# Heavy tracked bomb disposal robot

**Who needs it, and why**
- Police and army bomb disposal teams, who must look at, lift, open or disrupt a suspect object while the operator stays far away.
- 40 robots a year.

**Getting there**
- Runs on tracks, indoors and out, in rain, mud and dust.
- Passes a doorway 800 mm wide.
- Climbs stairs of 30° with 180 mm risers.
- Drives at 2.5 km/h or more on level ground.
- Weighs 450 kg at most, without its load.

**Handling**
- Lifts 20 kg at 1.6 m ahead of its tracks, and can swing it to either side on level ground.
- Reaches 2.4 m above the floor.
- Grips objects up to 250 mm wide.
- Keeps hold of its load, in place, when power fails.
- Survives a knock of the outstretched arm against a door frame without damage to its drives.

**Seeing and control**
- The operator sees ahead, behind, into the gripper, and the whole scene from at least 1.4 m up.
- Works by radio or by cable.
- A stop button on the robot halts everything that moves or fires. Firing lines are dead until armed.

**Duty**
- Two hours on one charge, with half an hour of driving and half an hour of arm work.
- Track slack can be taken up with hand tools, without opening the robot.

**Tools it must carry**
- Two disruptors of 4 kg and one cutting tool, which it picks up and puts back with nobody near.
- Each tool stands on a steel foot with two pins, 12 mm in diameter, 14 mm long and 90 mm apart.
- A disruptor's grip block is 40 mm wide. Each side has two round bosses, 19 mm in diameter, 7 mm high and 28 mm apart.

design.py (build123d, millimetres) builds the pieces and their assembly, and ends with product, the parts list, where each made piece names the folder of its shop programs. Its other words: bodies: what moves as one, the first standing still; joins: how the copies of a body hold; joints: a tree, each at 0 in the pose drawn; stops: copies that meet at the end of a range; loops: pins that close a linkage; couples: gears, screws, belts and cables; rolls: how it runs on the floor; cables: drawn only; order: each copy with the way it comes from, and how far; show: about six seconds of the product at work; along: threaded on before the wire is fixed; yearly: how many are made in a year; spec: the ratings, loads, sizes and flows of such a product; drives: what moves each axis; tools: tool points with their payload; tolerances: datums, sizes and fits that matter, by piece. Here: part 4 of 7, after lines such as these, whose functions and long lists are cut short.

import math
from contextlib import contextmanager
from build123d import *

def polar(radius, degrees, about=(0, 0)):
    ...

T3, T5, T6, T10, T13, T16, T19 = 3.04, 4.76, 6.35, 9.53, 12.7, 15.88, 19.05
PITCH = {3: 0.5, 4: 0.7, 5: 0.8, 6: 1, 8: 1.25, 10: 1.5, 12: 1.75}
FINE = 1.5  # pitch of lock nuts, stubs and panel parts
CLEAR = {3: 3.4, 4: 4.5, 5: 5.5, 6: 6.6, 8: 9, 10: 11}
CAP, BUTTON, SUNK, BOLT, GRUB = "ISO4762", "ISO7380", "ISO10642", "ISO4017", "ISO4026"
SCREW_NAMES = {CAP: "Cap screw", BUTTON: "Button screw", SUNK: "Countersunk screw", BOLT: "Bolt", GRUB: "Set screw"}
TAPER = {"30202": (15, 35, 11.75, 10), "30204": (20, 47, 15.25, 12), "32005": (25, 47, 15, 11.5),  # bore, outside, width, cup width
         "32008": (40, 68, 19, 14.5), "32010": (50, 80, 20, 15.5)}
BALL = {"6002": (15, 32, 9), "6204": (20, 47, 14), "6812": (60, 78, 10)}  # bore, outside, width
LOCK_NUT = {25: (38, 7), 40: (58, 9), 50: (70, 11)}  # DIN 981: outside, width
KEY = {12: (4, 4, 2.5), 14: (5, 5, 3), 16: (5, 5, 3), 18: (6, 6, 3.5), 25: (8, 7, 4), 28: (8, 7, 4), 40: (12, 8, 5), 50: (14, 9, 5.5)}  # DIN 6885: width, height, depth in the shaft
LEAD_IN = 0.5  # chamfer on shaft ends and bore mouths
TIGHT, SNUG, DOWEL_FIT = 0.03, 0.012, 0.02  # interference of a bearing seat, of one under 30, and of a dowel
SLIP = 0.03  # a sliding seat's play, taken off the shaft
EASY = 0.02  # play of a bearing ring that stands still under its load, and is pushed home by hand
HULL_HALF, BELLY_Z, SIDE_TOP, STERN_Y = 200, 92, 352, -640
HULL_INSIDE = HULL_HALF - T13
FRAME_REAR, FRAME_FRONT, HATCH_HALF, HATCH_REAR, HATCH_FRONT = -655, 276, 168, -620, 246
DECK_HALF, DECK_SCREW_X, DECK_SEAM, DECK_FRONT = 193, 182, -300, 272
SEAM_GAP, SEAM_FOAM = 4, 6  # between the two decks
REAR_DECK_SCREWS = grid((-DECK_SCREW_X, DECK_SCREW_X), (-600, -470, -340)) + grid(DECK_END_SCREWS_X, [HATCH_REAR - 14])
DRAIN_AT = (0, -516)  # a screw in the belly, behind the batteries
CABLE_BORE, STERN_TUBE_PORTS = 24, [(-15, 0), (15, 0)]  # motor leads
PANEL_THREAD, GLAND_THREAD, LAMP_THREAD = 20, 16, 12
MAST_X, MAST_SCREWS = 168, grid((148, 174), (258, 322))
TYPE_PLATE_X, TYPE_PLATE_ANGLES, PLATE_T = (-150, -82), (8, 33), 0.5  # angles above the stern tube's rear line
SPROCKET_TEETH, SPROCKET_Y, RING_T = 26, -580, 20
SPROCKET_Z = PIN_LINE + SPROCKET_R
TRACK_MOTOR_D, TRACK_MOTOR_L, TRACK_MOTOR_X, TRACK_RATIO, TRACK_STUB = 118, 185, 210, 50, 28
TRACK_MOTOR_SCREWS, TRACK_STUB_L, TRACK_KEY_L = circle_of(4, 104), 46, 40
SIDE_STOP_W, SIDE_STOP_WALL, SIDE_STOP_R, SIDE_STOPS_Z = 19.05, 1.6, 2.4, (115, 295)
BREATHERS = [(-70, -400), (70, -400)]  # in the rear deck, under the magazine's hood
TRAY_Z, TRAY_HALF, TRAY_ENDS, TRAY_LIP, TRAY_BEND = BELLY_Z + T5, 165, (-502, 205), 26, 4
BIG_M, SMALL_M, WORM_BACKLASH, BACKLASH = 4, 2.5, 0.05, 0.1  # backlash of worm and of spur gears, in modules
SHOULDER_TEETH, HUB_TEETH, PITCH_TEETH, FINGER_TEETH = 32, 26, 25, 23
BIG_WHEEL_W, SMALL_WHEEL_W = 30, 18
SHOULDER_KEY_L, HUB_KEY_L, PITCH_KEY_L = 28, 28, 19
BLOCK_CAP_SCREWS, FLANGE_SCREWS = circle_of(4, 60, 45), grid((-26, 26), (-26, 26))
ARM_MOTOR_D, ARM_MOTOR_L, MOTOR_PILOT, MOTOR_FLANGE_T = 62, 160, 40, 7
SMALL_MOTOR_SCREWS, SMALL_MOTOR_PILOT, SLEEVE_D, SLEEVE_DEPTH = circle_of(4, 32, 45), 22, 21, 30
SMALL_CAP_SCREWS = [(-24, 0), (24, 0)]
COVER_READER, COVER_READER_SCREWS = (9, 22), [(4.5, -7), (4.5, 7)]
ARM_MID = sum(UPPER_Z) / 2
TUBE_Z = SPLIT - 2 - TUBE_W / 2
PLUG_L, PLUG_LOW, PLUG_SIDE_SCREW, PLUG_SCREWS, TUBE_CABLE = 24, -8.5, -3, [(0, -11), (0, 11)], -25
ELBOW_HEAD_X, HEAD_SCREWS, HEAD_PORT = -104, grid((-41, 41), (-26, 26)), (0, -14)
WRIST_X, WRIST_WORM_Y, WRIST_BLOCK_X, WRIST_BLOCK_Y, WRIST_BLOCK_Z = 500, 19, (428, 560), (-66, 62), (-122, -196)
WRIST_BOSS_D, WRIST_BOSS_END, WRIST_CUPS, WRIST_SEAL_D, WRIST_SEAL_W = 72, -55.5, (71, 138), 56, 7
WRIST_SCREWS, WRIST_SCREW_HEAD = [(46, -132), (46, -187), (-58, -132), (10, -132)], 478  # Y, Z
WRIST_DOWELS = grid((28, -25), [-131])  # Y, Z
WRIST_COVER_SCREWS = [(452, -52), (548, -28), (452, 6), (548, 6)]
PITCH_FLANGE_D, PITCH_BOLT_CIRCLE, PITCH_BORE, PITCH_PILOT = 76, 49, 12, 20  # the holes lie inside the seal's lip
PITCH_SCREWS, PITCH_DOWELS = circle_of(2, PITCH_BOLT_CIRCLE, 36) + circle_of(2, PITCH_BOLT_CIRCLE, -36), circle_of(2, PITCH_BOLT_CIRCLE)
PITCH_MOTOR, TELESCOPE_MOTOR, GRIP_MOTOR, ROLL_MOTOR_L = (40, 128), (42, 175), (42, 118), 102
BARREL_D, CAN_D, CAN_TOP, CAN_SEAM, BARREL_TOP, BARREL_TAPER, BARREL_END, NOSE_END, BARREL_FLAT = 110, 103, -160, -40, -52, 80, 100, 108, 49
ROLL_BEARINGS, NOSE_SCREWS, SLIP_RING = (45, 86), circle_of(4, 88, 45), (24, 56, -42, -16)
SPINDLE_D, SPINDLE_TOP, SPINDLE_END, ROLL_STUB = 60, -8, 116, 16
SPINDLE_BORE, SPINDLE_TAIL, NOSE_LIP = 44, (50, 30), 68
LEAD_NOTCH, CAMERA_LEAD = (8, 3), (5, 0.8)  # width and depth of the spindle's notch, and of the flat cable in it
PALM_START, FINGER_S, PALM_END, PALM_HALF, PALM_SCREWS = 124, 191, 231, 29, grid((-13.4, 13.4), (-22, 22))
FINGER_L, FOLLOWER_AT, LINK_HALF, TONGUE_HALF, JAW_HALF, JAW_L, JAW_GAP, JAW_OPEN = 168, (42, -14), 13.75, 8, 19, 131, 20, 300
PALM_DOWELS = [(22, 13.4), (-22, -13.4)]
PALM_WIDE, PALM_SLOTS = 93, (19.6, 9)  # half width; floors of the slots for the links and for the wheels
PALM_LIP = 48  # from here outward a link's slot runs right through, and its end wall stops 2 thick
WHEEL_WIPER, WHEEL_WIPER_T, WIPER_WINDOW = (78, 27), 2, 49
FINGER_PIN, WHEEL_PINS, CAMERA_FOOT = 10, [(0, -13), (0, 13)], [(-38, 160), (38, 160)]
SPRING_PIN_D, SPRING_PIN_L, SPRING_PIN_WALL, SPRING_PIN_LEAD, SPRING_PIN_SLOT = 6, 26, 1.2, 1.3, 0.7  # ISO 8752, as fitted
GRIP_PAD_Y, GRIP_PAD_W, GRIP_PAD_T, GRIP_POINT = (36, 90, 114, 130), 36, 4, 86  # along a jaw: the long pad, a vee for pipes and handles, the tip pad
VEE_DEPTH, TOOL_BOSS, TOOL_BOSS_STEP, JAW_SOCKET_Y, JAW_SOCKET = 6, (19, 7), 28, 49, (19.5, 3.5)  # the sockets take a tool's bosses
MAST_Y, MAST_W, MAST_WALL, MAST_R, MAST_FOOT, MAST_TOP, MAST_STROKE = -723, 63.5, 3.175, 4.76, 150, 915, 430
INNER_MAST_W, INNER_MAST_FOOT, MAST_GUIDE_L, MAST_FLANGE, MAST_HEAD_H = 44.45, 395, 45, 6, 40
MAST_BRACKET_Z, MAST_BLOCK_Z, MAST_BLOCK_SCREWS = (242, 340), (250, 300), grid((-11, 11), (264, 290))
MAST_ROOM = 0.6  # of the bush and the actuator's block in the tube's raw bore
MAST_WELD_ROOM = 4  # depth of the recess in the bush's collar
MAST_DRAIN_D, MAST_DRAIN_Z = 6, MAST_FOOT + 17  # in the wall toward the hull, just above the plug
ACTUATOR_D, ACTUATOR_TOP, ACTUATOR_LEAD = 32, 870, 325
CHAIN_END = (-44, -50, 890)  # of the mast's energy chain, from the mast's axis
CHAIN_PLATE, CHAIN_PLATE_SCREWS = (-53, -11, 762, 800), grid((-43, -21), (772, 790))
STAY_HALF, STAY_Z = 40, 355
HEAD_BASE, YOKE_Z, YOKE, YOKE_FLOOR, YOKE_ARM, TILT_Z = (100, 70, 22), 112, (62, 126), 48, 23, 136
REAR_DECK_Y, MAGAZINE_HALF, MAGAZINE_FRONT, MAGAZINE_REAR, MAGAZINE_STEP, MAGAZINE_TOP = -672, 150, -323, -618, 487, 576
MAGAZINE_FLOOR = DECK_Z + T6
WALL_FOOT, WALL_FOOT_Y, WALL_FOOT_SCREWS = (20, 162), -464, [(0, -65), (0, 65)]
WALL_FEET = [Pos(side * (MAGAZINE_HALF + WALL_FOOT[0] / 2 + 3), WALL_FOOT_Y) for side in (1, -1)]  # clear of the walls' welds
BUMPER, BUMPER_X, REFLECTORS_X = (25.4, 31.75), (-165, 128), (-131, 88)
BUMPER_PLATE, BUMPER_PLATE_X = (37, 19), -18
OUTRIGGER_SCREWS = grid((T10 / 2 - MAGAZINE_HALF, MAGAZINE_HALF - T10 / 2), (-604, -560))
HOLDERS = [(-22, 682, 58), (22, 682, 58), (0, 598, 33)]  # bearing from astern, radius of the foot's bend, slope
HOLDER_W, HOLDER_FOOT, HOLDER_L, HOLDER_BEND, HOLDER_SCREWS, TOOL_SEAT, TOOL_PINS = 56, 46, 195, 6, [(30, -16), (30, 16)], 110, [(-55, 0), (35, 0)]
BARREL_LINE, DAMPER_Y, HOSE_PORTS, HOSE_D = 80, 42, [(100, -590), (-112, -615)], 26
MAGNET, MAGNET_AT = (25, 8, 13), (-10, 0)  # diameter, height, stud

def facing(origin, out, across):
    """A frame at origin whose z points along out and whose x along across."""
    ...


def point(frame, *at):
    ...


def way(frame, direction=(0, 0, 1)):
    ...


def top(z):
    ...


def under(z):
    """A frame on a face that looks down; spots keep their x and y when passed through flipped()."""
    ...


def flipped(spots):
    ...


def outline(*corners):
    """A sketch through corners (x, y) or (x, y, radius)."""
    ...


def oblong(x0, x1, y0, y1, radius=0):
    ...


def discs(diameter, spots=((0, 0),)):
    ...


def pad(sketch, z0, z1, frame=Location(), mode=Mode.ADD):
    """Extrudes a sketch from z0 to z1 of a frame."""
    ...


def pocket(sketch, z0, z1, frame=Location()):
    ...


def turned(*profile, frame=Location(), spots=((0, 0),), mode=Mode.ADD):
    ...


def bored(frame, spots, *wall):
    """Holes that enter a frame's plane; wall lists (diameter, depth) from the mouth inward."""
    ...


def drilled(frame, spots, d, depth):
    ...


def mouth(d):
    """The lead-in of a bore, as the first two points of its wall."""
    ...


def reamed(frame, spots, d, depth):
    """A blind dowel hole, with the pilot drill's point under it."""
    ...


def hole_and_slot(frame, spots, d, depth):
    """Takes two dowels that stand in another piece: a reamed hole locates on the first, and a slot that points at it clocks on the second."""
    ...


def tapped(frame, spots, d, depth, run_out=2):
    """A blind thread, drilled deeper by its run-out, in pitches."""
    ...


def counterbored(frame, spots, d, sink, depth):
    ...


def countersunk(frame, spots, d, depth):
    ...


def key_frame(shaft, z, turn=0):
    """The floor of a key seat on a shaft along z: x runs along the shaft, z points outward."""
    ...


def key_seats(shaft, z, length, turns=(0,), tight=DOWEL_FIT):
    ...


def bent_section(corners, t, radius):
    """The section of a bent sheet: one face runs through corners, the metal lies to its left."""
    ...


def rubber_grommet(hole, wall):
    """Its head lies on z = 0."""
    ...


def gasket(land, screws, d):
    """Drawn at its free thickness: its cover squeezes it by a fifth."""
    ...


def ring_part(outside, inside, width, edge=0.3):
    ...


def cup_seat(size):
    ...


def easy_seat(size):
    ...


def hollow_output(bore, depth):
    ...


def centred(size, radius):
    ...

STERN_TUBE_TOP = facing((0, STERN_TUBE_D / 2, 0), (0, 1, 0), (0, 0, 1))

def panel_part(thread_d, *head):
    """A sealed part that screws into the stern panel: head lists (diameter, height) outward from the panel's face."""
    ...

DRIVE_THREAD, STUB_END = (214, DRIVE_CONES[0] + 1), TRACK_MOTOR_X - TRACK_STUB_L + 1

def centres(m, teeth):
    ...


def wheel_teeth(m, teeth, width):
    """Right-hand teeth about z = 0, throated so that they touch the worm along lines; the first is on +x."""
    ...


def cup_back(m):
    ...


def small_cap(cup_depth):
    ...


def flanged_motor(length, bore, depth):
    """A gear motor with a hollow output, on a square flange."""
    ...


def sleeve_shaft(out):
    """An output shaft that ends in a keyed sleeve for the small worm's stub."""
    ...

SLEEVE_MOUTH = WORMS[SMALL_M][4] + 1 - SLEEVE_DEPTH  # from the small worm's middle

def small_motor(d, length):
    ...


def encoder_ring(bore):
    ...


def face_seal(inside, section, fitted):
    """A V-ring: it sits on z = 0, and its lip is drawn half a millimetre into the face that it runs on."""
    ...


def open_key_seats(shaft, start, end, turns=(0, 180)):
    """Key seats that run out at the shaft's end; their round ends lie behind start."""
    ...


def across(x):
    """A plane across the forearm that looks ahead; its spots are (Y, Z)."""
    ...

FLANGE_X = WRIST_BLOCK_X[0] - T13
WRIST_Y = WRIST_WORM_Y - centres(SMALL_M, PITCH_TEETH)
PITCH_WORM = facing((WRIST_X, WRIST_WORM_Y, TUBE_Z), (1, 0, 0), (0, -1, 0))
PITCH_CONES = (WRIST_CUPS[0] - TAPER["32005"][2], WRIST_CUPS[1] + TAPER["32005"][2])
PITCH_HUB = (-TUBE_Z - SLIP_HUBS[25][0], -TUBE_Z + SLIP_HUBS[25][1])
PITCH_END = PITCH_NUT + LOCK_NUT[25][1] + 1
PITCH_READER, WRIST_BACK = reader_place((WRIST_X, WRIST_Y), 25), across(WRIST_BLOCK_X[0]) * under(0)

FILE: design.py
def make_wrist_block():
    (rear, front), (low, high), (near, far) = WRIST_BLOCK_X, WRIST_BLOCK_Y, WRIST_BLOCK_Z
    axis, seat, worm_seat, cavity = (WRIST_X, WRIST_Y), cup_seat("32005"), easy_seat("30202"), -PITCH_CONES[1] + 1
    with BuildPart() as block:
        pad(outline((rear, low), (front - 20, low, 3), (front - 20, -46, 10), (front, -46, 3), (front, high, 4), (rear, high)), far, near)
        pad(discs(WRIST_BOSS_D, [axis]), near, WRIST_BOSS_END)
        bored(under(far), flipped([axis]), (72, 0), (72, cavity - far))
        bored(under(cavity), flipped([axis]), *mouth(seat), (seat, -WRIST_CUPS[1] - cavity), (40, -WRIST_CUPS[1] - cavity), (40, -WRIST_CUPS[0] - cavity))
        bored(top(WRIST_BOSS_END), [axis], *mouth(seat), (seat, WRIST_CUPS[0] + WRIST_BOSS_END))
        pocket(discs(WRIST_BOSS_D + 2, [axis]) - discs(WRIST_SEAL_D, [axis]), WRIST_BOSS_END + 1 - WRIST_SEAL_W, WRIST_BOSS_END)
        bored(PITCH_WORM * top(front - WRIST_X), [(0, 0)], *mouth(worm_seat), (worm_seat, front - WRIST_X + cup_back(SMALL_M)))
        drilled(PITCH_WORM * under(rear - WRIST_X), [(0, 0)], 30, 40)
        tapped(PITCH_WORM * top(front - WRIST_X), SMALL_CAP_SCREWS, 5, 9)
        counterbored(across(front), WRIST_SCREWS, 6, front - WRIST_SCREW_HEAD, front - rear)
        hole_and_slot(WRIST_BACK, flipped(WRIST_DOWELS), 6, 8)
        drilled(across(rear + 45), [(TUBE_CABLE, TUBE_Z - 11)], 12, 45)
        tapped(under(far), flipped(WRIST_COVER_SCREWS), 4, 8)
    return block.part


def wrist_cover_shape():
    return outline((444, -65, 4), (538, -65, 4), (558, -42, 4), (558, 16, 4), (444, 16, 4))


def make_wrist_gasket():
    return gasket(wrist_cover_shape() - discs(72, [(WRIST_X, WRIST_Y)]), WRIST_COVER_SCREWS, 4)


def make_wrist_cover():
    with BuildPart() as cover:
        pad(wrist_cover_shape(), 0, T3)
        drilled(top(T3), WRIST_COVER_SCREWS, CLEAR[4], T3)
        drilled(top(T3) * PITCH_READER, COVER_READER_SCREWS, CLEAR[3], T3)
    return cover.part


def make_wrist_cap():
    return small_cap(WRIST_BLOCK_X[1] - WRIST_X - cup_back(SMALL_M))


def make_pitch_motor():
    return small_motor(*PITCH_MOTOR)


def make_pitch_motor_shaft():
    return sleeve_shaft(WRIST_X - FLANGE_X - SLEEVE_MOUTH)


PITCH_FLANGE = (BARREL_FLAT - ARM_MID, -WRIST_BOSS_END - 1)


def make_pitch_shaft():
    """z is the distance to the arm's left; hollow for the leads"""
    back, face = PITCH_FLANGE
    with BuildPart() as shaft:
        turned((PITCH_BORE, back - 4, LEAD_IN), (PITCH_PILOT - SLIP, back - 4, LEAD_IN), (PITCH_PILOT - SLIP, back), (PITCH_FLANGE_D, back, 1), (PITCH_FLANGE_D, face, LEAD_IN), (32, face), (32, PITCH_CONES[0]),
               (25 + TIGHT, PITCH_CONES[0]), (25 + TIGHT, WRIST_CUPS[0]), (25 - SLIP, WRIST_CUPS[0] + 1), (25 - SLIP, PITCH_END, 1.2), (PITCH_BORE, PITCH_END, LEAD_IN))
        countersunk(top(face), PITCH_SCREWS, 6, face - back)
        drilled(top(face), PITCH_DOWELS, 6 - DOWEL_FIT, face - back)
        open_key_seats(25, PITCH_HUB[1] - PITCH_KEY_L, PITCH_END)
    return shaft.part


def make_pitch_spacer():
    return ring_part(32, 25.05, PITCH_HUB[0] - PITCH_CONES[1])


def make_pitch_encoder_ring():
    return encoder_ring(25)


def make_wrist_seal():
    return face_seal(WRIST_SEAL_D, 5, WRIST_SEAL_W)


BARREL_SEAT = facing((-BARREL_FLAT, 0, 0), (-1, 0, 0), (0, 0, 1))
CAN_SCREWS = [facing((side * CAN_D / 2, 0, BARREL_TOP + 6), (side, 0, 0), (0, 0, 1)) for side in (1, -1)]


def make_wrist_barrel():
    seat, (_, stator, ring_top, _) = BALL["6812"][1] + EASY, SLIP_RING
    with BuildPart() as barrel:
        turned((MOTOR_PILOT, BARREL_TOP, LEAD_IN), (CAN_D - 6.1, BARREL_TOP, 1), (CAN_D - 6.1, CAN_SEAM), (BARREL_D, CAN_SEAM, 3), (BARREL_D, BARREL_TAPER), (98, BARREL_END), (seat, BARREL_END, LEAD_IN),
               (seat, ROLL_BEARINGS[0]), (71, ROLL_BEARINGS[0]), (71, ring_top + 10), (stator, ring_top + 10, LEAD_IN), (stator, ring_top), (MOTOR_PILOT, ring_top))
        pocket(oblong(CAN_SEAM - 1, PITCH_FLANGE_D / 2 + 2, -30, 30), 0, 10, BARREL_SEAT)
        bored(BARREL_SEAT, [(0, 0)], (PITCH_PILOT, 0), (PITCH_PILOT, 5), (PITCH_BORE, 5), (PITCH_BORE, 16))
        tapped(BARREL_SEAT, PITCH_SCREWS, 6, 11.5)
        reamed(BARREL_SEAT, PITCH_DOWELS, 6, 8)
        tapped(under(BARREL_TOP), FLANGE_SCREWS, 5, 11)
        bored(under(BARREL_TOP), flipped([(0, 37.5)]), (8, 0), (8, 40), (0, 42.4))  # the roll motor's lead
        tapped(top(BARREL_END), NOSE_SCREWS, 4, 8)
        for side in CAN_SCREWS:
            tapped(side * top(-3), [(0, 0)], 4, 7)
    return barrel.part


def make_motor_can():
    with BuildPart() as can:
        turned((0, CAN_TOP), (CAN_D, CAN_TOP, 1.5), (CAN_D, CAN_SEAM), (CAN_D - 6, CAN_SEAM, LEAD_IN), (CAN_D - 6, CAN_TOP + 4), (0, CAN_TOP + 4))
        for side in CAN_SCREWS:
            drilled(side, [(0, 0)], CLEAR[4], 4)
    return can.part


def make_barrel_nose():
    """Holds the roll bearings in, and carries their seal."""
    seat, back, seal = BALL["6812"][1] - SLIP, ROLL_BEARINGS[1] + BALL["6812"][2], NOSE_END - 7.5
    with BuildPart() as nose:
        turned((NOSE_LIP, back), (seat, back, LEAD_IN), (seat, BARREL_END), (98, BARREL_END), (98, NOSE_END, 0.5), (72, NOSE_END, LEAD_IN), (72, seal), (NOSE_LIP, seal))
        countersunk(top(NOSE_END), NOSE_SCREWS, 4, NOSE_END - BARREL_END)
    return nose.part


def make_roll_motor():
    return flanged_motor(ROLL_MOTOR_L, ROLL_STUB, 26)


def make_roll_motor_shaft():
    return hollow_output(ROLL_STUB, 26)


ROLL_KEY_S = BARREL_TOP - 13


def make_roll_spindle():
    """The grip motor lies inside it"""
    collar, journal, (tail, tail_end) = (ROLL_BEARINGS[0] + BALL["6812"][2], ROLL_BEARINGS[1]), SPINDLE_D + SNUG, SPINDLE_TAIL
    with BuildPart() as spindle:
        turned((0, BARREL_TOP - 24), (ROLL_STUB - SLIP, BARREL_TOP - 24, LEAD_IN), (ROLL_STUB - SLIP, BARREL_TOP + 3), (SLIP_RING[0], BARREL_TOP + 3, LEAD_IN), (SLIP_RING[0], SPINDLE_TOP), (tail, SPINDLE_TOP, 1),
               (tail, tail_end), (SPINDLE_D - 0.2, tail_end, 1), (SPINDLE_D - 0.2, ROLL_BEARINGS[0] - 1), (journal, ROLL_BEARINGS[0]), (journal, collar[0]), (65, collar[0]), (65, collar[1]), (journal, collar[1]), (journal, SPINDLE_END, 1),
               (SPINDLE_BORE, SPINDLE_END, LEAD_IN), (SPINDLE_BORE, SPINDLE_TOP + 5), (0, SPINDLE_TOP + 5))
        key_seats(ROLL_STUB, ROLL_KEY_S, 20)
        tapped(top(SPINDLE_END), PALM_SCREWS, 5, 12)
        reamed(top(SPINDLE_END), PALM_DOWELS, 4 - DOWEL_FIT, 7)
        drilled(under(SPINDLE_TOP), [(0, 16.5)], 7, 5)
        pocket(lead_way(LEAD_NOTCH[0]), SPINDLE_END - LEAD_NOTCH[1], SPINDLE_END)
    return spindle.part


def lead_way(width):
    return oblong(-width / 2, width / 2, -SPINDLE_D, 0)


LEAD_S = SPINDLE_END - LEAD_NOTCH[1] / 2


def make_lead_potting():
    """Fills the spindle's notch round the camera's lead, so that no water passes the nose seal that way"""
    wide, t = CAMERA_LEAD
    with BuildPart() as resin:
        pad((discs(SPINDLE_D) - discs(SPINDLE_BORE)) & lead_way(LEAD_NOTCH[0]), SPINDLE_END - LEAD_NOTCH[1], SPINDLE_END)
        pocket(lead_way(wide), LEAD_S - t / 2, LEAD_S + t / 2)
    return resin.part


def make_slip_ring_stator():
    bore, outside, z0, z1 = SLIP_RING
    return ring_part(outside - 0.1, bore + 12.1, z1 - z0)


def make_slip_ring_rotor():
    bore, _, z0, z1 = SLIP_RING
    return ring_part(bore + 12, bore + 0.1, z1 - z0)


def make_motor_disc():
    """Between spindle and palm; the grip motor hangs on it."""
    t = PALM_START - SPINDLE_END
    with BuildPart() as disc:
        turned((SMALL_MOTOR_PILOT, 0, LEAD_IN), (SPINDLE_D, 0, LEAD_IN), (SPINDLE_D, t, LEAD_IN), (SMALL_MOTOR_PILOT, t))
        countersunk(top(t), [polar(16, 90 * k) for k in range(4)], 4, t)
        drilled(top(t), PALM_SCREWS, CLEAR[5], t)
        drilled(top(t), PALM_DOWELS, 4, t)
    return disc.part


def make_grip_motor():
    return small_motor(*GRIP_MOTOR)


def make_grip_motor_shaft():
    return sleeve_shaft(FINGER_S - SPINDLE_END - SLEEVE_MOUTH)


# ---------------------------------------------------------------- gripper

FINGER_X = centres(SMALL_M, FINGER_TEETH)
PALM_FACE = facing((0, -PALM_HALF, 0), (0, -1, 0), (1, 0, 0))
PALM_PIVOTS = [(FINGER_X, FINGER_S), (FINGER_X + FOLLOWER_AT[0], FINGER_S + FOLLOWER_AT[1])]


def palm_flank(side):
    """Looks from the worm's middle at a finger wheel; x points toward the fingertips."""
    return facing((0, 0, FINGER_S), (side, 0, 0), (0, 0, 1))


def make_palm():
    half = [(27, PALM_START), (27, 142, 10), (PALM_WIDE, 164, 8), (PALM_WIDE, 188, 8), (50, 210, 12), (33, PALM_END)]
    slot = LINK_HALF + 0.15
    with BuildPart() as palm:
        pad(outline(*half, *[(-x, *rest) for x, *rest in half[::-1]]), -2 * PALM_HALF, 0, PALM_FACE)
        for side in (1, -1):
            flank = palm_flank(side)
            pocket(oblong(-40, 60, -slot, slot, 10), PALM_SLOTS[0], 100, flank)
            pocket(oblong(-60, 60, -slot, slot), PALM_LIP, 100, flank)
            pocket(oblong(-30, 30, -10.5, 10.5, 10), PALM_SLOTS[1], 20, flank)
            for (x, s), d in zip(PALM_PIVOTS, (FINGER_PIN, 8)):
                drilled(PALM_FACE, [(side * x, s)], d - DOWEL_FIT, 2 * PALM_HALF)
        bored(top(PALM_END), [(0, 0)], *mouth(easy_seat("30202")), (easy_seat("30202"), PALM_END - FINGER_S + cup_back(SMALL_M)))
        drilled(under(PALM_START), [(0, 0)], 30, 35)
        hole_and_slot(under(PALM_START), flipped(PALM_DOWELS), 4, 8)
        counterbored(top(PALM_END), PALM_SCREWS, 5, 75, PALM_END - PALM_START)
        tapped(top(PALM_END) * Rot(0, 0, 90), SMALL_CAP_SCREWS, 5, 9)
        tapped(PALM_FACE, CAMERA_FOOT, 4, 8)
    return palm.part


def make_wheel_wiper():
    """Closes a slot round its finger wheel, and strips soil from the wheel before it reaches the worm"""
    with BuildPart() as wiper:
        pad(centred(WHEEL_WIPER, 10) - centred((WIPER_WINDOW, SMALL_WHEEL_W), 1), 0, WHEEL_WIPER_T)
    return wiper.part


def make_palm_cap():
    return small_cap(PALM_END - FINGER_S - cup_back(SMALL_M))


def make_finger_wheel():
    """An odd number of teeth, so that the second wheel, turned half round, meets the worm's other side."""
    with BuildPart() as wheel:
        wheel_teeth(SMALL_M, FINGER_TEETH, SMALL_WHEEL_W)
        drilled(top(SMALL_WHEEL_W / 2), [(0, 0)], FINGER_PIN + SLIP, SMALL_WHEEL_W)
        drilled(top(SMALL_WHEEL_W / 2), WHEEL_PINS, SPRING_PIN_D, SMALL_WHEEL_W)
    return wheel.part


LINK_EDGE = facing((0, 0, 0), (1, 0, 0), (0, 1, 0))


def knuckle_fork():
    pocket(oblong(FINGER_L - 30, FINGER_L + 30, -TONGUE_HALF - 0.1, TONGUE_HALF + 0.1, 6.5), -30, 30, LINK_EDGE)
    drilled(top(LINK_HALF), [(0, FINGER_L)], 8 - DOWEL_FIT, 2 * LINK_HALF)


def make_drive_link():
    """Forked over its worm wheel and over the jaw; y runs along it."""
    with BuildPart() as link:
        pad(outline((-18.7, 3), (18.7, 3), (9, 66, 60), (9, FINGER_L), (-9, FINGER_L), (-9, 66, 60)) + discs(38) + discs(18, [(0, FINGER_L)]), -LINK_HALF, LINK_HALF)
        pocket(oblong(-40, 37, -SMALL_WHEEL_W / 2 - 0.05, SMALL_WHEEL_W / 2 + 0.05, 6.5), -30, 30, LINK_EDGE)
        knuckle_fork()
        drilled(top(LINK_HALF), [(0, 0)], FINGER_PIN + SLIP, 2 * LINK_HALF)
        drilled(top(LINK_HALF), WHEEL_PINS, SPRING_PIN_D, 2 * LINK_HALF)
    return link.part


def make_follower_link():
    with BuildPart() as link:
        with BuildSketch():
            SlotCenterPoint((0, FINGER_L / 2), (0, 0), 16)
        extrude(amount=LINK_HALF, both=True)
        knuckle_fork()
        drilled(top(LINK_HALF), [(0, 0)], 8 + SLIP, 2 * LINK_HALF)
    return link.part


JAW_FACE = JAW_GAP / 2 + GRIP_PAD_T - FINGER_X
JAW_SEAT = facing((JAW_FACE, 0, 0), (-1, 0, 0), (0, 1, 0))
JAW_SOCKETS = [(JAW_SOCKET_Y, 0), (JAW_SOCKET_Y + TOOL_BOSS_STEP, 0)]


def make_jaw():
    """The drive link's pin is the origin; x points outward, y toward the tip."""
    (_, vee_start, vee_end, _), (socket, deep) = GRIP_PAD_Y, JAW_SOCKET
    vee = [(JAW_FACE, vee_end), (JAW_FACE + VEE_DEPTH, (vee_start + vee_end) / 2, 10), (JAW_FACE, vee_start)]
    with BuildPart() as jaw:
        pad(outline((-10, -7, 8), (51, -27, 8), (52, -5, 8), (JAW_FACE + 19, 54, 30), (JAW_FACE + 10, JAW_L, 3), (JAW_FACE, JAW_L), *vee, (JAW_FACE, 30, 4), (-10, 10, 10)), -JAW_HALF, JAW_HALF)
        for z0, z1 in ((-JAW_HALF, -TONGUE_HALF), (TONGUE_HALF, JAW_HALF)):
            pocket(oblong(-40, 60, -40, 20), z0, z1)
        drilled(top(TONGUE_HALF), [(0, 0), FOLLOWER_AT], 8 + SLIP, 2 * TONGUE_HALF)
        bored(JAW_SEAT, JAW_SOCKETS, *mouth(socket), (socket, deep))
    return jaw.part


def make_grip_pad():
    with BuildPart() as rubber:
        pad(oblong(*GRIP_PAD_Y[:2], -GRIP_PAD_W / 2, GRIP_PAD_W / 2, 3) - discs(JAW_SOCKET[0] + 2 * LEAD_IN, JAW_SOCKETS), 0, GRIP_PAD_T)
    return rubber.part


def make_tip_pad():
    with BuildPart() as rubber:
        pad(oblong(*GRIP_PAD_Y[2:], -GRIP_PAD_W / 2, GRIP_PAD_W / 2, 3), 0, GRIP_PAD_T)
    return rubber.part


def make_gripper_camera():
    """On the palm's face: y points toward the fingertips."""
    ahead = facing((0, 0, 40.5), (0, 1, 0), (1, 0, 0))
    with BuildPart() as camera:
        pad(oblong(-45, 45, 152, 168, 4), 0, 5)
        pad(oblong(-12, 12, 152, 225), 0, 15)
        turned((0, 140), (40, 140), (58, 156), (58, 205), (63, 205), (63, 240), (58, 240), (58, 284, 2), (46, 284), (42, 279), (0, 279), frame=ahead)
        turned((0, 126), (12, 126), (12, 146), (18, 146), (18, 204), (0, 204), frame=ahead, spots=[(0, -34)])
        drilled(top(5), CAMERA_FOOT, CLEAR[4], 5)
    return camera.part


# ---------------------------------------------------------------- mast and camera heads

def square(width, radius):
    return oblong(-width / 2, width / 2, -width / 2, width / 2, radius)


def square_tube(width, z0, z1):
    pad(square(width, MAST_R) - square(width - 2 * MAST_WALL, MAST_R - MAST_WALL), z0, z1)


MAST_BORE = MAST_W - 2 * MAST_WALL
MAST_SIDE = facing((MAST_W / 2, 0, 0), (1, 0, 0), (0, 1, 0))
MAST_REAR = facing((0, -MAST_W / 2, 0), (0, -1, 0), (1, 0, 0))
MAST_DRAIN = facing((0, MAST_W / 2, MAST_DRAIN_Z), (0, 1, 0), (1, 0, 0))
MAST_GROMMET = facing((-MAST_W / 2, 0, ACTUATOR_LEAD), (-1, 0, 0), (0, 1, 0))


def make_mast_tube():
    with BuildPart() as tube:
        square_tube(MAST_W, MAST_FOOT, MAST_TOP)
        drilled(MAST_SIDE, MAST_BLOCK_SCREWS, CLEAR[5], MAST_WALL)
        drilled(MAST_GROMMET, [(0, 0)], 10, MAST_WALL)
        drilled(MAST_DRAIN, [(0, 0)], MAST_DRAIN_D, MAST_WALL)
        drilled(MAST_REAR, CHAIN_PLATE_SCREWS[2:], 4, MAST_WALL)
    return tube.part


def make_mast_stay():
    """Welded round the tube; it reaches to the edge of the deck frame."""
    with BuildPart() as stay:
        pad(oblong(-STAY_HALF, STAY_HALF, -STAY_HALF, FRAME_REAR - MAST_Y - 0.5, 4) - square(MAST_W + 0.2, MAST_R), 0, T6)
    return stay.part


def make_chain_plate():
    """Steadies the fixed run of the energy chain: two screws hold it on the tube, two take the chain's clip."""
    with BuildPart() as plate:
        pad(oblong(*CHAIN_PLATE, 3), 0, T3)
        drilled(top(T3), CHAIN_PLATE_SCREWS[:2], 4, T3)
        drilled(top(T3), CHAIN_PLATE_SCREWS[2:], CLEAR[4], T3)
    return plate.part


def make_mast_bracket():
    """z points from the stern panel to the mast."""
    with BuildPart() as bracket:
        pad(oblong(MAST_X - 30, MAST_X + 24, *MAST_BRACKET_Z, 3), 0, STERN_Y - MAST_Y - MAST_W / 2)
        tapped(under(0), flipped(MAST_SCREWS), 8, 18)
    return bracket.part


def make_chain_bracket():
    """Carries the fixed end of the mast's energy chain."""
    x, y, _ = CHAIN_END
    with BuildPart() as bracket:
        pad(outline((x - 18, y - 18, 5), (0, y - 18, 5), (0, -MAST_W / 2), (x - 18, -MAST_W / 2, 5)), 0, T6)
        drilled(top(T6), [(x - 8, y), (x + 8, y)], CLEAR[6], T6)
    return bracket.part


def make_actuator_block():
    """Its screws draw it against one wall of the tube, and it stands clear of the other three"""
    wall = MAST_BORE / 2
    with BuildPart() as block:
        pad(oblong(MAST_ROOM - wall, wall, MAST_ROOM / 2 - wall, wall - MAST_ROOM / 2, 4), *MAST_BLOCK_Z)
        tapped(top(MAST_BLOCK_Z[1]), [(0, 0)], 10, 16)
        tapped(MAST_SIDE * top(-MAST_WALL), MAST_BLOCK_SCREWS, 5, 11)
    return block.part


def make_inner_mast():
    with BuildPart() as tube:
        square_tube(INNER_MAST_W, INNER_MAST_FOOT, MAST_TOP + MAST_FLANGE)
    return tube.part


def make_mast_bush():
    """Bedded in gap-filling epoxy, with the inner mast in it to keep it in line."""
    with BuildPart() as bush:
        pad(square(MAST_BORE - MAST_ROOM, 2), -MAST_GUIDE_L, 0)
        pad(square(MAST_W + 4, 6), 0, MAST_FLANGE)
        pocket(square(INNER_MAST_W + 0.5, MAST_R), -MAST_GUIDE_L, MAST_FLANGE)
        pocket(square(INNER_MAST_W + 12, 6), MAST_FLANGE - MAST_WELD_ROOM, MAST_FLANGE)  # room for the head's weld
    return bush.part


def make_mast_slider():
    with BuildPart() as slider:
        pad(square(MAST_BORE - 0.5, 2) - square(INNER_MAST_W + 0.2, MAST_R), 0, MAST_GUIDE_L)
    return slider.part


def make_mast_head():
    """Its plate takes the camera head, its tail the energy chain."""
    with BuildPart() as head:
        pad(oblong(-27, 27, -62, 27, 4), 0, MAST_HEAD_H - 12)
        pad(oblong(-36, 36, -62, 50, 4), MAST_HEAD_H - 12, MAST_HEAD_H)
        tapped(under(0), [(0, 0)], 10, 16)
        tapped(top(MAST_HEAD_H) * Rot(0, 0, 90), HEAD_SCREWS, 5, 8)
    return head.part


def make_mast_actuator():
    with BuildPart() as case:
        foot = MAST_BLOCK_Z[1]
        turned((0, foot - 14), (10, foot - 14), (10, foot), (ACTUATOR_D, foot), (ACTUATOR_D, ACTUATOR_TOP, 1), (18.1, ACTUATOR_TOP), (18.1, foot + 100), (0, foot + 100))
    return case.part


def make_mast_actuator_rod():
    with BuildPart() as rod:
        head = MAST_TOP + MAST_FLANGE
        turned((0, MAST_BLOCK_Z[1] + 101), (18, MAST_BLOCK_Z[1] + 101), (18, head), (10, head), (10, head + 14), (0, head + 14))
    return rod.part


def make_mast_plug():
    with BuildPart() as plug:
        pad(square(MAST_W, MAST_R), -4, 0)
        pad(square(MAST_BORE + 0.08, 2) - square(MAST_BORE - 5, 2), 0, 14)
    return plug.part


def make_grommet():
    return rubber_grommet(10, MAST_WALL)


def gland(thread_d, cable_d):
    with BuildPart() as body:
        add(panel_part(thread_d, (thread_d + 6, 0), (thread_d + 6, 5), (thread_d + 3, 5), (thread_d + 3, 16, 3)))
        drilled(top(16), [(0, 0)], cable_d, 38)
    return body.part


def make_cable_gland():
    return gland(LAMP_THREAD, 6)


def make_large_cable_gland():
    return gland(GLAND_THREAD, 7)


def make_head_base():
    long, wide, high = HEAD_BASE
    with BuildPart() as base:
        pad(oblong(-long / 2, long / 2, -wide / 2, wide / 2, 5), 0, high)
        counterbored(top(high), HEAD_SCREWS, 5, 12, high)
        turned((0, high), (62, high), (62, high + 26, 2), (48, high + 26), (48, YOKE_Z - 0.3), (30, YOKE_Z - 0.3), (30, YOKE_Z + 20), (0, YOKE_Z + 20))
        for side in (1, -1):  # clamp knobs
            turned((0, 0), (7, 0), (7, 10), (20, 10), (20, 22, 3), (0, 22), frame=facing((side * 28, 0, high + 15), (side, 0, 0), (0, 1, 0)))
    return base.part


TILT_AXIS = facing((0, 0, TILT_Z), (0, -1, 0), (1, 0, 0))


def make_head_yoke():
    deep, wide = YOKE
    gap = wide / 2 - YOKE_ARM
    with BuildPart() as yoke:
        pad(oblong(-deep / 2, deep / 2, -TILT_Z, 0) + discs(deep), -wide / 2, wide / 2, TILT_AXIS)
        fillet(yoke.edges().filter_by(lambda e: abs(abs(e.center().Y) - wide / 2) < 0.01 and e.center().Z > 1), 7)
        pocket(oblong(-deep, deep, YOKE_FLOOR - TILT_Z, deep), -gap, gap, TILT_AXIS)
        drilled(TILT_AXIS * top(gap + 12), [(0, 0)], 20.1, 2 * gap + 24)
        drilled(under(0), [(0, 0)], 30.1, 20.1)
    return yoke.part


def make_head_camera():
    """x is its line of sight, z its tilt axis; two lamps ride on its back."""
    ahead, gap = facing((0, 0, 0), (1, 0, 0), (0, 1, 0)), YOKE[1] / 2 - YOKE_ARM
    with BuildPart() as camera:
        turned((0, -64), (76, -64, 6), (76, 40), (62, 58), (62, 74, 1), (50, 74), (46, 68), (0, 68), frame=ahead)
        turned((0, -gap - 11.9), (20, -gap - 11.9), (20, 0.1 - gap), (40, 0.1 - gap), (40, gap - 0.1), (20, gap - 0.1), (20, gap + 11.9), (0, gap + 11.9))
        pad(oblong(15, 38, 30, 52), -20, 20)
        turned((0, 4), (30, 4, 4), (30, 76, 1), (24, 76), (22, 73), (0, 73), frame=ahead, spots=[(56, -19), (56, 19)])
    return camera.part

# ---------------------------------------------------------------- magazine

def make_rear_deck():
    with BuildPart() as deck:
        pad(outline((-DECK_HALF, DECK_SEAM - SEAM_GAP, 3), (-DECK_HALF, REAR_DECK_Y + 20), (-DECK_HALF + 20, REAR_DECK_Y), (DECK_HALF - 20, REAR_DECK_Y), (DECK_HALF, REAR_DECK_Y + 20), (DECK_HALF, DECK_SEAM - SEAM_GAP, 3)), 0, T6)
        drilled(top(T6), REAR_DECK_SCREWS, CLEAR[8], T6)
        drilled(top(T6), [HOSE_PORTS[0]], HOSE_D + 4, T6)
        drilled(top(T6), BREATHERS, PANEL_THREAD, T6)
        for foot in WALL_FEET:
            drilled(foot * top(T6), WALL_FOOT_SCREWS, 5, T6)
    return deck.part


def make_hose_grommet():
    return rubber_grommet(HOSE_D + 4, T6)


def make_magazine_wall():
    """X is the hull's y, Y its z."""
    with BuildPart() as wall:
        pad(outline((MAGAZINE_REAR, MAGAZINE_FLOOR), (MAGAZINE_FRONT, MAGAZINE_FLOOR), (MAGAZINE_FRONT, MAGAZINE_STEP - 4), (-412, MAGAZINE_TOP, 80), (-492, MAGAZINE_TOP, 50), (-530, MAGAZINE_TOP - 38, 10),
                    (-530, MAGAZINE_STEP, 4), (MAGAZINE_REAR, MAGAZINE_STEP)), 0, T10)
        tapped(facing((0, MAGAZINE_STEP, T10 / 2), (0, 1, 0), (1, 0, 0)), [(y, 0) for _, y in OUTRIGGER_SCREWS[:2]], 5, 13)
    return wall.part


def make_foot_strip():
    """Lies on the deck along the foot of a magazine wall."""
    with BuildPart() as strip:
        pad(centred(WALL_FOOT, 3), 0, T6)
        drilled(top(T6), WALL_FOOT_SCREWS, CLEAR[5], T6)
    return strip.part


HOOD_PATH, HOOD_BEND = [(MAGAZINE_FRONT - 5, MAGAZINE_FLOOR), (MAGAZINE_FRONT - 5, MAGAZINE_STEP - 6), (-414, MAGAZINE_TOP - 9), (-462, MAGAZINE_TOP - 9)], 4


def make_magazine_hood():
    with BuildPart() as hood:
        pad(bent_section(HOOD_PATH, T3, HOOD_BEND), T10 - MAGAZINE_HALF, MAGAZINE_HALF - T10, Plane.YZ.location)
    return hood.part


def make_bumper():
    """z runs across the hull."""
    w, h = BUMPER
    with BuildPart() as bar:
        pad(oblong(-w / 2, w / 2, -h / 2, h / 2), *BUMPER_X)
    return bar.part


def make_bumper_plate():
    with BuildPart() as plate:
        pad(centred(BUMPER_PLATE, 2), 0, PLATE_T)
    return plate.part


def make_reflector():
    with BuildPart() as lens:
        turned((0, 0), (22, 0), (22, 5, 2), (0, 5))
    return lens.part


def holder_frame(bearing, radius):
    """x points away from the turret's axis, in the plane of the gripper when the arm is laid back."""
    return Rot(0, 0, bearing - 90) * Pos(radius, ARM_MID)


def make_outrigger():
    half = [(150, -540, 10), (312, -634, 10), (290, -698, 10), (232, -704, 10), (195, -644, 10)]
    with BuildPart() as plate:
        pad(outline(*half, *[(-x, y, r) for x, y, r in half[::-1]]), 0, T10)
        countersunk(top(T10), OUTRIGGER_SCREWS, 5, T10)
        drilled(top(T10), [HOSE_PORTS[1]], HOSE_D + 4, T10)
        for bearing, radius, _ in HOLDERS:
            drilled(top(T10) * holder_frame(bearing, radius), HOLDER_SCREWS, 6, T10)
    return plate.part


def holder_path(slope):
    return [polar(HOLDER_L, 180 - slope), (0, 0), (HOLDER_FOOT, 0)]


def tool_seat(slope):
    """On a holder's slope; x points down it."""
    return Rot(0, slope, 0) * Pos(-TOOL_SEAT, 0, T5)


def tool_holder(slope):
    with BuildPart() as holder:
        pad(bent_section(holder_path(slope), T5, HOLDER_BEND), -HOLDER_W / 2, HOLDER_W / 2, Plane.XZ.location)
        drilled(top(T5), HOLDER_SCREWS, CLEAR[6], T5)
        drilled(tool_seat(slope), TOOL_PINS, 12.5, T5)
        drilled(tool_seat(slope), [MAGNET_AT], CLEAR[6], T5)
    return holder.part


def make_steep_holder():
    return tool_holder(HOLDERS[0][2])


def make_flat_holder():
    return tool_holder(HOLDERS[2][2])


def make_tool_magnet():
    """Holds a tool by its steel foot with four times its weight, and the arm pulls it free"""
    d, high, stud = MAGNET
    with BuildPart() as magnet:
        turned((0, -stud), (6, -stud, 0.6), (6, 0), (d, 0), (d, high, LEAD_IN), (0, high))
    return magnet.part


def tool_foot():
    turned((0, -14), (12, -14, 2), (12, 0), (0, 0), spots=TOOL_PINS)
    drilled(under(0), [MAGNET_AT], MAGNET[0] + 2, MAGNET[1])


TOOL_LINE = facing((0, 0, BARREL_LINE), (1, 0, 0), (0, 1, 0))


def make_disruptor_cradle():
    """The grip block and yoke of a bought accessory, outside only."""
    with BuildPart() as cradle:
        pad(outline((-125, 0), (62, 0), (84, 40), (84, 60), (-100, 60), (-125, 30)), -20, 20, Plane.XZ.location)
        pad(oblong(-58, 58, -22, 22, 8), 70, 84, TOOL_LINE)
        pocket(discs(36), 70, 84, TOOL_LINE)
        tool_foot()
        for side in (1, -1):
            turned((0, 0), (TOOL_BOSS[0], 0), (*TOOL_BOSS, 2), (0, TOOL_BOSS[1]), frame=facing((0, side * 20, 30), (0, side, 0), (1, 0, 0)), spots=[(-50 - TOOL_BOSS_STEP, 0), (-50, 0)])
    return cradle.part


def make_disruptor_barrel():
    """With its two recoil dampers; a bought accessory, drawn solid."""
    with BuildPart() as barrel:
        turned((0, -200), (42, -200, 4), (42, -176), (50, -176), (50, -142, 3), (36, -142), (36, 180), (39, 180), (39, 204, 2), (0, 204), frame=TOOL_LINE)
        turned((0, -152), (27, -152, 2), (27, 14), (11, 14), (11, 54), (20, 54), (20, 70), (0, 70), frame=TOOL_LINE, spots=[(-DAMPER_Y, 0), (DAMPER_Y, 0)])
        pad(oblong(-DAMPER_Y, DAMPER_Y, -7, 7), 0, 12, TOOL_LINE)
    return barrel.part


def make_muzzle_cap():
    """A soft cap with a pull loop, stretched over the muzzle."""
    with BuildPart() as cap:
        turned((0, 204), (38, 204), (38, 194), (42, 194), (42, 212, 2), (0, 212), frame=TOOL_LINE)
        with BuildSketch(Plane.XY.offset(BARREL_LINE)):
            with Locations((244, 0)):
                Ellipse(38, 27)
                Ellipse(27, 15, mode=Mode.SUBTRACT)
        extrude(amount=6, both=True)
    return cap.part


def make_cutter_tool():
    """Shears that the gripper squeezes; a bought accessory, outside only."""
    with BuildPart() as tool:
        pad(oblong(-125, 60, -30, 30, 6), 0, 24)
        pad(oblong(-132, -92, -56, 56, 10), 8, 52)
        tool_foot()
        for side in (1, -1):
            pad(outline((-95, side * 36), (-95, side * 54), (-10, side * 56), (52, side * -22), (40, side * -36), (-16, side * 34)), 24, 36 + 4 * side)
            pad(outline((40, side * 8), (98, side * 4), (98, side * 36, 6), (78, side * 40), (76, side * 68, 5), (34, side * 62, 5)), 20, 48)
            turned((0, 24), (16, 24), (16, 54, 3), (0, 54), spots=[(-12, side * 45), (56, side * 46)])
    return tool.part


# ---------------------------------------------------------------- where each copy stands, in the order of assembly

PIECES, PLACES, BODIES = {}, {}, {"hull": []}
JOINS, JOINTS, COUPLES, STOPS, LOOPS, DRIVES, ORDER = [], [], [], [], [], [], []
BENCH = [ORDER]
YELLOW, BLACK, SILVER = "#e6b400 paint", "#1b1c1e paint", "aluminium"
ALU, SHEET, HARD_ALU, STEEL, ALLOY, STAINLESS = "aluminium 6061-T6", "aluminium 5052-H32", "aluminium 7075-T6", "mild steel S235", "alloy steel 42CrMo4", "stainless steel 303"
ACETAL, BRONZE, CASE_STEEL = "acetal (POM)", "phosphor bronze", "case-hardening steel 16MnCr5"
NYLON, STRONG_STEEL, EPDM = "PA6", "structural steel S355", "rubber EPDM"
# Every thread without a nylon insert takes thread locker, and machined joints without a gasket take flange sealant; neither is drawn


def thread(d, start, end, male=False, pitch=None):
    return {"male": male, "d": d, "pitch": pitch or PITCH[d], "from": list(start), "to": list(end)}


def tapped_holes(frame, spots, d, depth):
    return [thread(d, point(frame, *spot, 0), point(frame, *spot, -depth)) for spot in spots]


def made(piece, material, finish, **more):
    PIECES[piece] = {"folder": piece.lower().replace(" ", "_"), "material": material, "finish": finish, **more}


def bought(piece, name, material, finish, grams, **more):
    PIECES[piece] = {"bought": name, "material": material, "finish": finish, "grams": grams, **more}


def put(piece, body, *places):
    """Places copies of a piece on a body and gives their names."""
    first = len(PLACES.setdefault(piece, [])) + 1
    PLACES[piece] += places
    names = [f"{piece}-{first + k}" for k in range(len(places))]
    BODIES.setdefault(body, []).extend(names)
    return names


def step(names, frame, travel, come=(0, 0, 1), **more):
    """One step of the assembly: the copies come from that direction of the frame."""
    BENCH[-1].append({"put": list(names), "from": way(frame, come), "travel": travel, **more})


def step_along(names, frame, *moves):
    BENCH[-1].append({"put": list(names), "path": [way(frame, move) for move in moves]})


def fit(piece, body, place, travel, come=(0, 0, 1), **joins):
    """Places one copy, puts it in from its own direction come, and joins it: press="Hub-1", weld=[...]."""
    name, = put(piece, body, place)
    step([name], place, travel, come)
    for kind, others in joins.items():
        JOINS.extend([name, other, kind] for other in ([others] if isinstance(others, str) else others))
    return name


@contextmanager
def aside(name, frame, travel, come=(0, 0, 1), last=None, **more):
    """Builds a group on the bench, then puts it in; last is a short move that ends its way in, given from its place outward."""
    BENCH.append([])
    yield
    steps = BENCH.pop()
    BENCH[-1].append({"group": name, "steps": steps})
    if last:
        step_along(["@" + name], frame, last, [travel * v for v in come])
    else:
        step(["@" + name], frame, travel, come, **more)


def screws_at(kind, d, length, body, frame, spots):
    piece = f"{SCREW_NAMES[kind]} M{d}x{length}"
    PIECES[piece] = {"bought": f"{kind} M{d}x{length}", "finish": "blackened steel" if kind == SUNK else "stainless steel"}  # grade 10.9 in black zinc, or A2-70
    return put(piece, body, *[frame * Pos(*spot) for spot in spots])


def screws(kind, d, length, body, frame, spots, reach=20):
    names = screws_at(kind, d, length, body, frame, spots)
    step(names, frame, length + reach)
    return names


def dowels(d, length, body, frame, spots, into, reach=20):
    piece = f"Dowel {d}x{length}"
    PIECES[piece] = {"bought": f"ISO2338 {d}x{length}"}
    names = put(piece, body, *[frame * Pos(*spot, -length) for spot in spots])
    step(names, frame, length + reach)
    JOINS.extend([name, into, "press"] for name in names)
    return names


def clinch_nuts(d, frame, spots, sheet):
    PIECES[f"Clinch nut M{d}"] = {"bought": f"CLINCH M{d}"}
    names = put(f"Clinch nut M{d}", "hull", *[frame * Pos(*spot) for spot in spots])
    step(names, frame, 30)
    JOINS.extend([name, sheet, "press"] for name in names)


def keys(shaft, length, body, frame, z, into, turns=(0,), endwise=0):
    """Round-ended keys are laid into their seats; square-ended ones are pushed in endwise after the hub, and bear over their whole length."""
    width, high, _ = KEY[shaft]
    piece = f"{'Square key' if endwise else 'Key'} {width}x{high}x{length}"
    bought(piece, f"parallel key DIN6885 {'B' if endwise else 'A'} {width} x {high} x {length}", "steel C45", "steel", round(width * high * length * 0.0073, 1))
    for turn in turns:
        if endwise:
            fit(piece, body, frame * key_frame(shaft, z, turn), abs(endwise), (math.copysign(1, endwise), 0, 0))
        else:
            fit(piece, body, frame * key_frame(shaft, z, turn), 20, press=into)


def lock_nut(d, body, frame, travel=60):
    outside, width = LOCK_NUT[d]
    bought(f"Lock nut M{d}", f"slotted shaft nut DIN 981 KM{d // 5}, M{d}x{FINE}", "steel C45", "zinc steel", round((outside ** 2 - d ** 2) * width * 0.0055),
           threads=[thread(d, (0, 0, 0), (0, 0, width), pitch=FINE)])
    return fit(f"Lock nut M{d}", body, frame, travel)


def taper_ring(ring, size, body, frame, travel, come, seat=()):
    """The cup or the cone of a taper roller bearing whose cup has its back on the frame's plane; a ring that a nut or cap sets has no tight seat."""
    bore, outside, width, _ = TAPER[size]
    bought(f"{ring} {size}", f"tapered roller bearing {size} A (ISO 355), bore {bore}, outside {outside}, width {width}", "bearing steel 100Cr6", "ground steel",
           round((outside ** 2 - bore ** 2) * width * (0.0015 if ring == "Cup" else 0.0028)))
    return fit(f"{ring} {size}", body, frame, travel, (0, 0, come), press=seat)


def ball_bearing(size, inner_body, outer_body, frame, travel, come):
    bore, outside, width = BALL[size]
    for ring, share in (("Inner", 0.0012), ("Outer", 0.003)):
        bought(f"{ring} ring {size}", f"BEARING {size}" if bore < 60 else f"thin section bearing {bore} x {outside} x {width}, radial, 11.4 kN",
               "bearing steel 100Cr6", "ground steel", round((outside ** 2 - bore ** 2) * width * share))
    rings = put(f"Inner ring {size}", inner_body, frame) + put(f"Outer ring {size}", outer_body, frame)
    step(rings, frame, travel, (0, 0, come))
    return rings


def seal(shaft, outside, width, body, frame, into, travel=40, come=1):
    piece = f"Seal {shaft}x{outside}x{width}"
    bought(piece, f"rotary shaft seal {shaft} x {outside} x {width}, type AS, nbr", "rubber NBR", "black rubber", round((outside - shaft) * shaft * width / 300))
    return fit(piece, body, frame, travel, (0, 0, come), press=into)


def gasket_on(piece, body, frame, travel=20, come=(0, 0, 1)):
    made(piece, EPDM, "black rubber")
    return fit(piece, body, frame, travel, come)


def grommet_in(piece, hole, body, frame, wall, travel=20):
    bought(piece, f"push-in rubber grommet for a hole of {hole}", EPDM, "black rubber", round(hole ** 2 / 250, 1))
    return fit(piece, body, frame, travel, press=wall)


def hinge(name, on, moves, frame, limits=None, **more):
    JOINTS.append({"name": name, "type": "hinge", "on": on, "moves": moves, "at": point(frame), "axis": way(frame), **({"range": list(limits)} if limits else {}), **more})


def slide(name, on, moves, frame, limits, **more):
    JOINTS.append({"name": name, "type": "slide", "on": on, "moves": moves, "at": point(frame), "axis": way(frame), "range": list(limits), **more})


def drive(joint, by, rated, peak, speed, brake=True):
    DRIVES.append({"joint": joint, "by": list(by), "rated": round(rated), "peak": round(peak), "speed": round(speed, 1), "brake": brake})


def copies(part, piece):
    return [place * part for place in PLACES[piece]]


def beside(side, x, y, z):
    """A frame on the right (1) or left (-1) of the hull, z outward."""
    return facing((side * x, y, z), (side, 0, 0), (0, side, 0))


def plate_beside(side, x, thickness, y=0, z=0):
    """A plate that is the same piece on both sides, its inner face at x."""
    return facing((x if side > 0 else -x - thickness, y, z), (1, 0, 0), (0, 1, 0))


def outer_spots(side, spots):
    return [(side * y, z) for y, z in spots]


SIDES = (("right", 1), ("left", -1))
WORLD = Location()
STERN = facing((0, STERN_Y, 0), (0, -1, 0), (1, 0, 0))

# Hull: drilled, MIG welded in a jig, then painted
for name in ("Hull side", "Belly", "Stern panel", "Deck frame"):
    made(name, SHEET, YELLOW)
for name in ("Stern tube", "Side stop"):
    made(name, ALU, YELLOW)
belly = fit("Belly", "hull", WORLD, 50)
sides = [fit("Hull side", "hull", plate_beside(side, HULL_INSIDE, T13), 60, (0, 0, side), weld=belly) for _, side in SIDES]
for plate, (_, side) in zip(sides, SIDES):
    for z in SIDE_STOPS_Z:
        fit("Side stop", "hull", facing((side * (HULL_INSIDE - SIDE_STOP_W / 2), sum(TRAY_ENDS) / 2, z), (0, 1, 0), (side, 0, 0)), 40, (-1, 0, 0), weld=plate)
tube = fit("Stern tube", "hull", beside(1, 0, SPROCKET_Y, SPROCKET_Z), 480, weld=[belly, *sides])
panel = fit("Stern panel", "hull", STERN * top(-T10), 160, (0, 1, 0), weld=[tube, *sides])
deck_frame = fit("Deck frame", "hull", top(SIDE_TOP), 40, weld=[panel, belly, *sides])
screws(BUTTON, 8, 10, "hull", under(BELLY_Z), flipped([DRAIN_AT]))
for spot in STERN_TUBE_PORTS:
    grommet_in("Harness grommet", CABLE_BORE, "hull", beside(1, 0, SPROCKET_Y, SPROCKET_Z) * STERN_TUBE_TOP * Pos(*spot), tube)
bought("Type plate", "self-adhesive type plate 68 x 33, anodised foil", ALU, "#2c2d30 paint", 3)
fit("Type plate", "hull", beside(1, 0, SPROCKET_Y, SPROCKET_Z), 20, (-1, 0, 0), glue=tube)

# Track drives
made("Drive housing", ALU, BLACK)
made("Sprocket shaft", ALLOY, "zinc steel", threads=[thread(40, (0, 0, DRIVE_THREAD[0]), (0, 0, DRIVE_THREAD[1]), True, FINE)])
made("Sprocket hub", ALU, "#8f8d88 paint")
made("Sprocket ring", ACETAL, "#85827a plastic")
made("Sprocket drum", ACETAL, "#85827a plastic")
PIECES["Ring nut"], PIECES["Ring washer"] = {"bought": "ISO7040 M10"}, {"bought": "ISO7089 M10"}
TRACK_UNIT = "brushless planetary gear motor 118 mm, 24 V 1000 W, 3000 rpm, 50 to 1, hollow output, 12 N m spring brake, Hall sensors, leads with keyed plugs"
bought("Track motor", TRACK_UNIT, "steel", "#2a2c30 paint", 10500, threads=tapped_holes(top(0), TRACK_MOTOR_SCREWS, 8, 18))
bought("Track motor output", TRACK_UNIT, "steel", "steel", 350)
TRACK_TORQUE = 1000 / (3000 * math.pi / 30) * TRACK_RATIO * 0.92
RINGS, INNER_RINGS = {}, {}
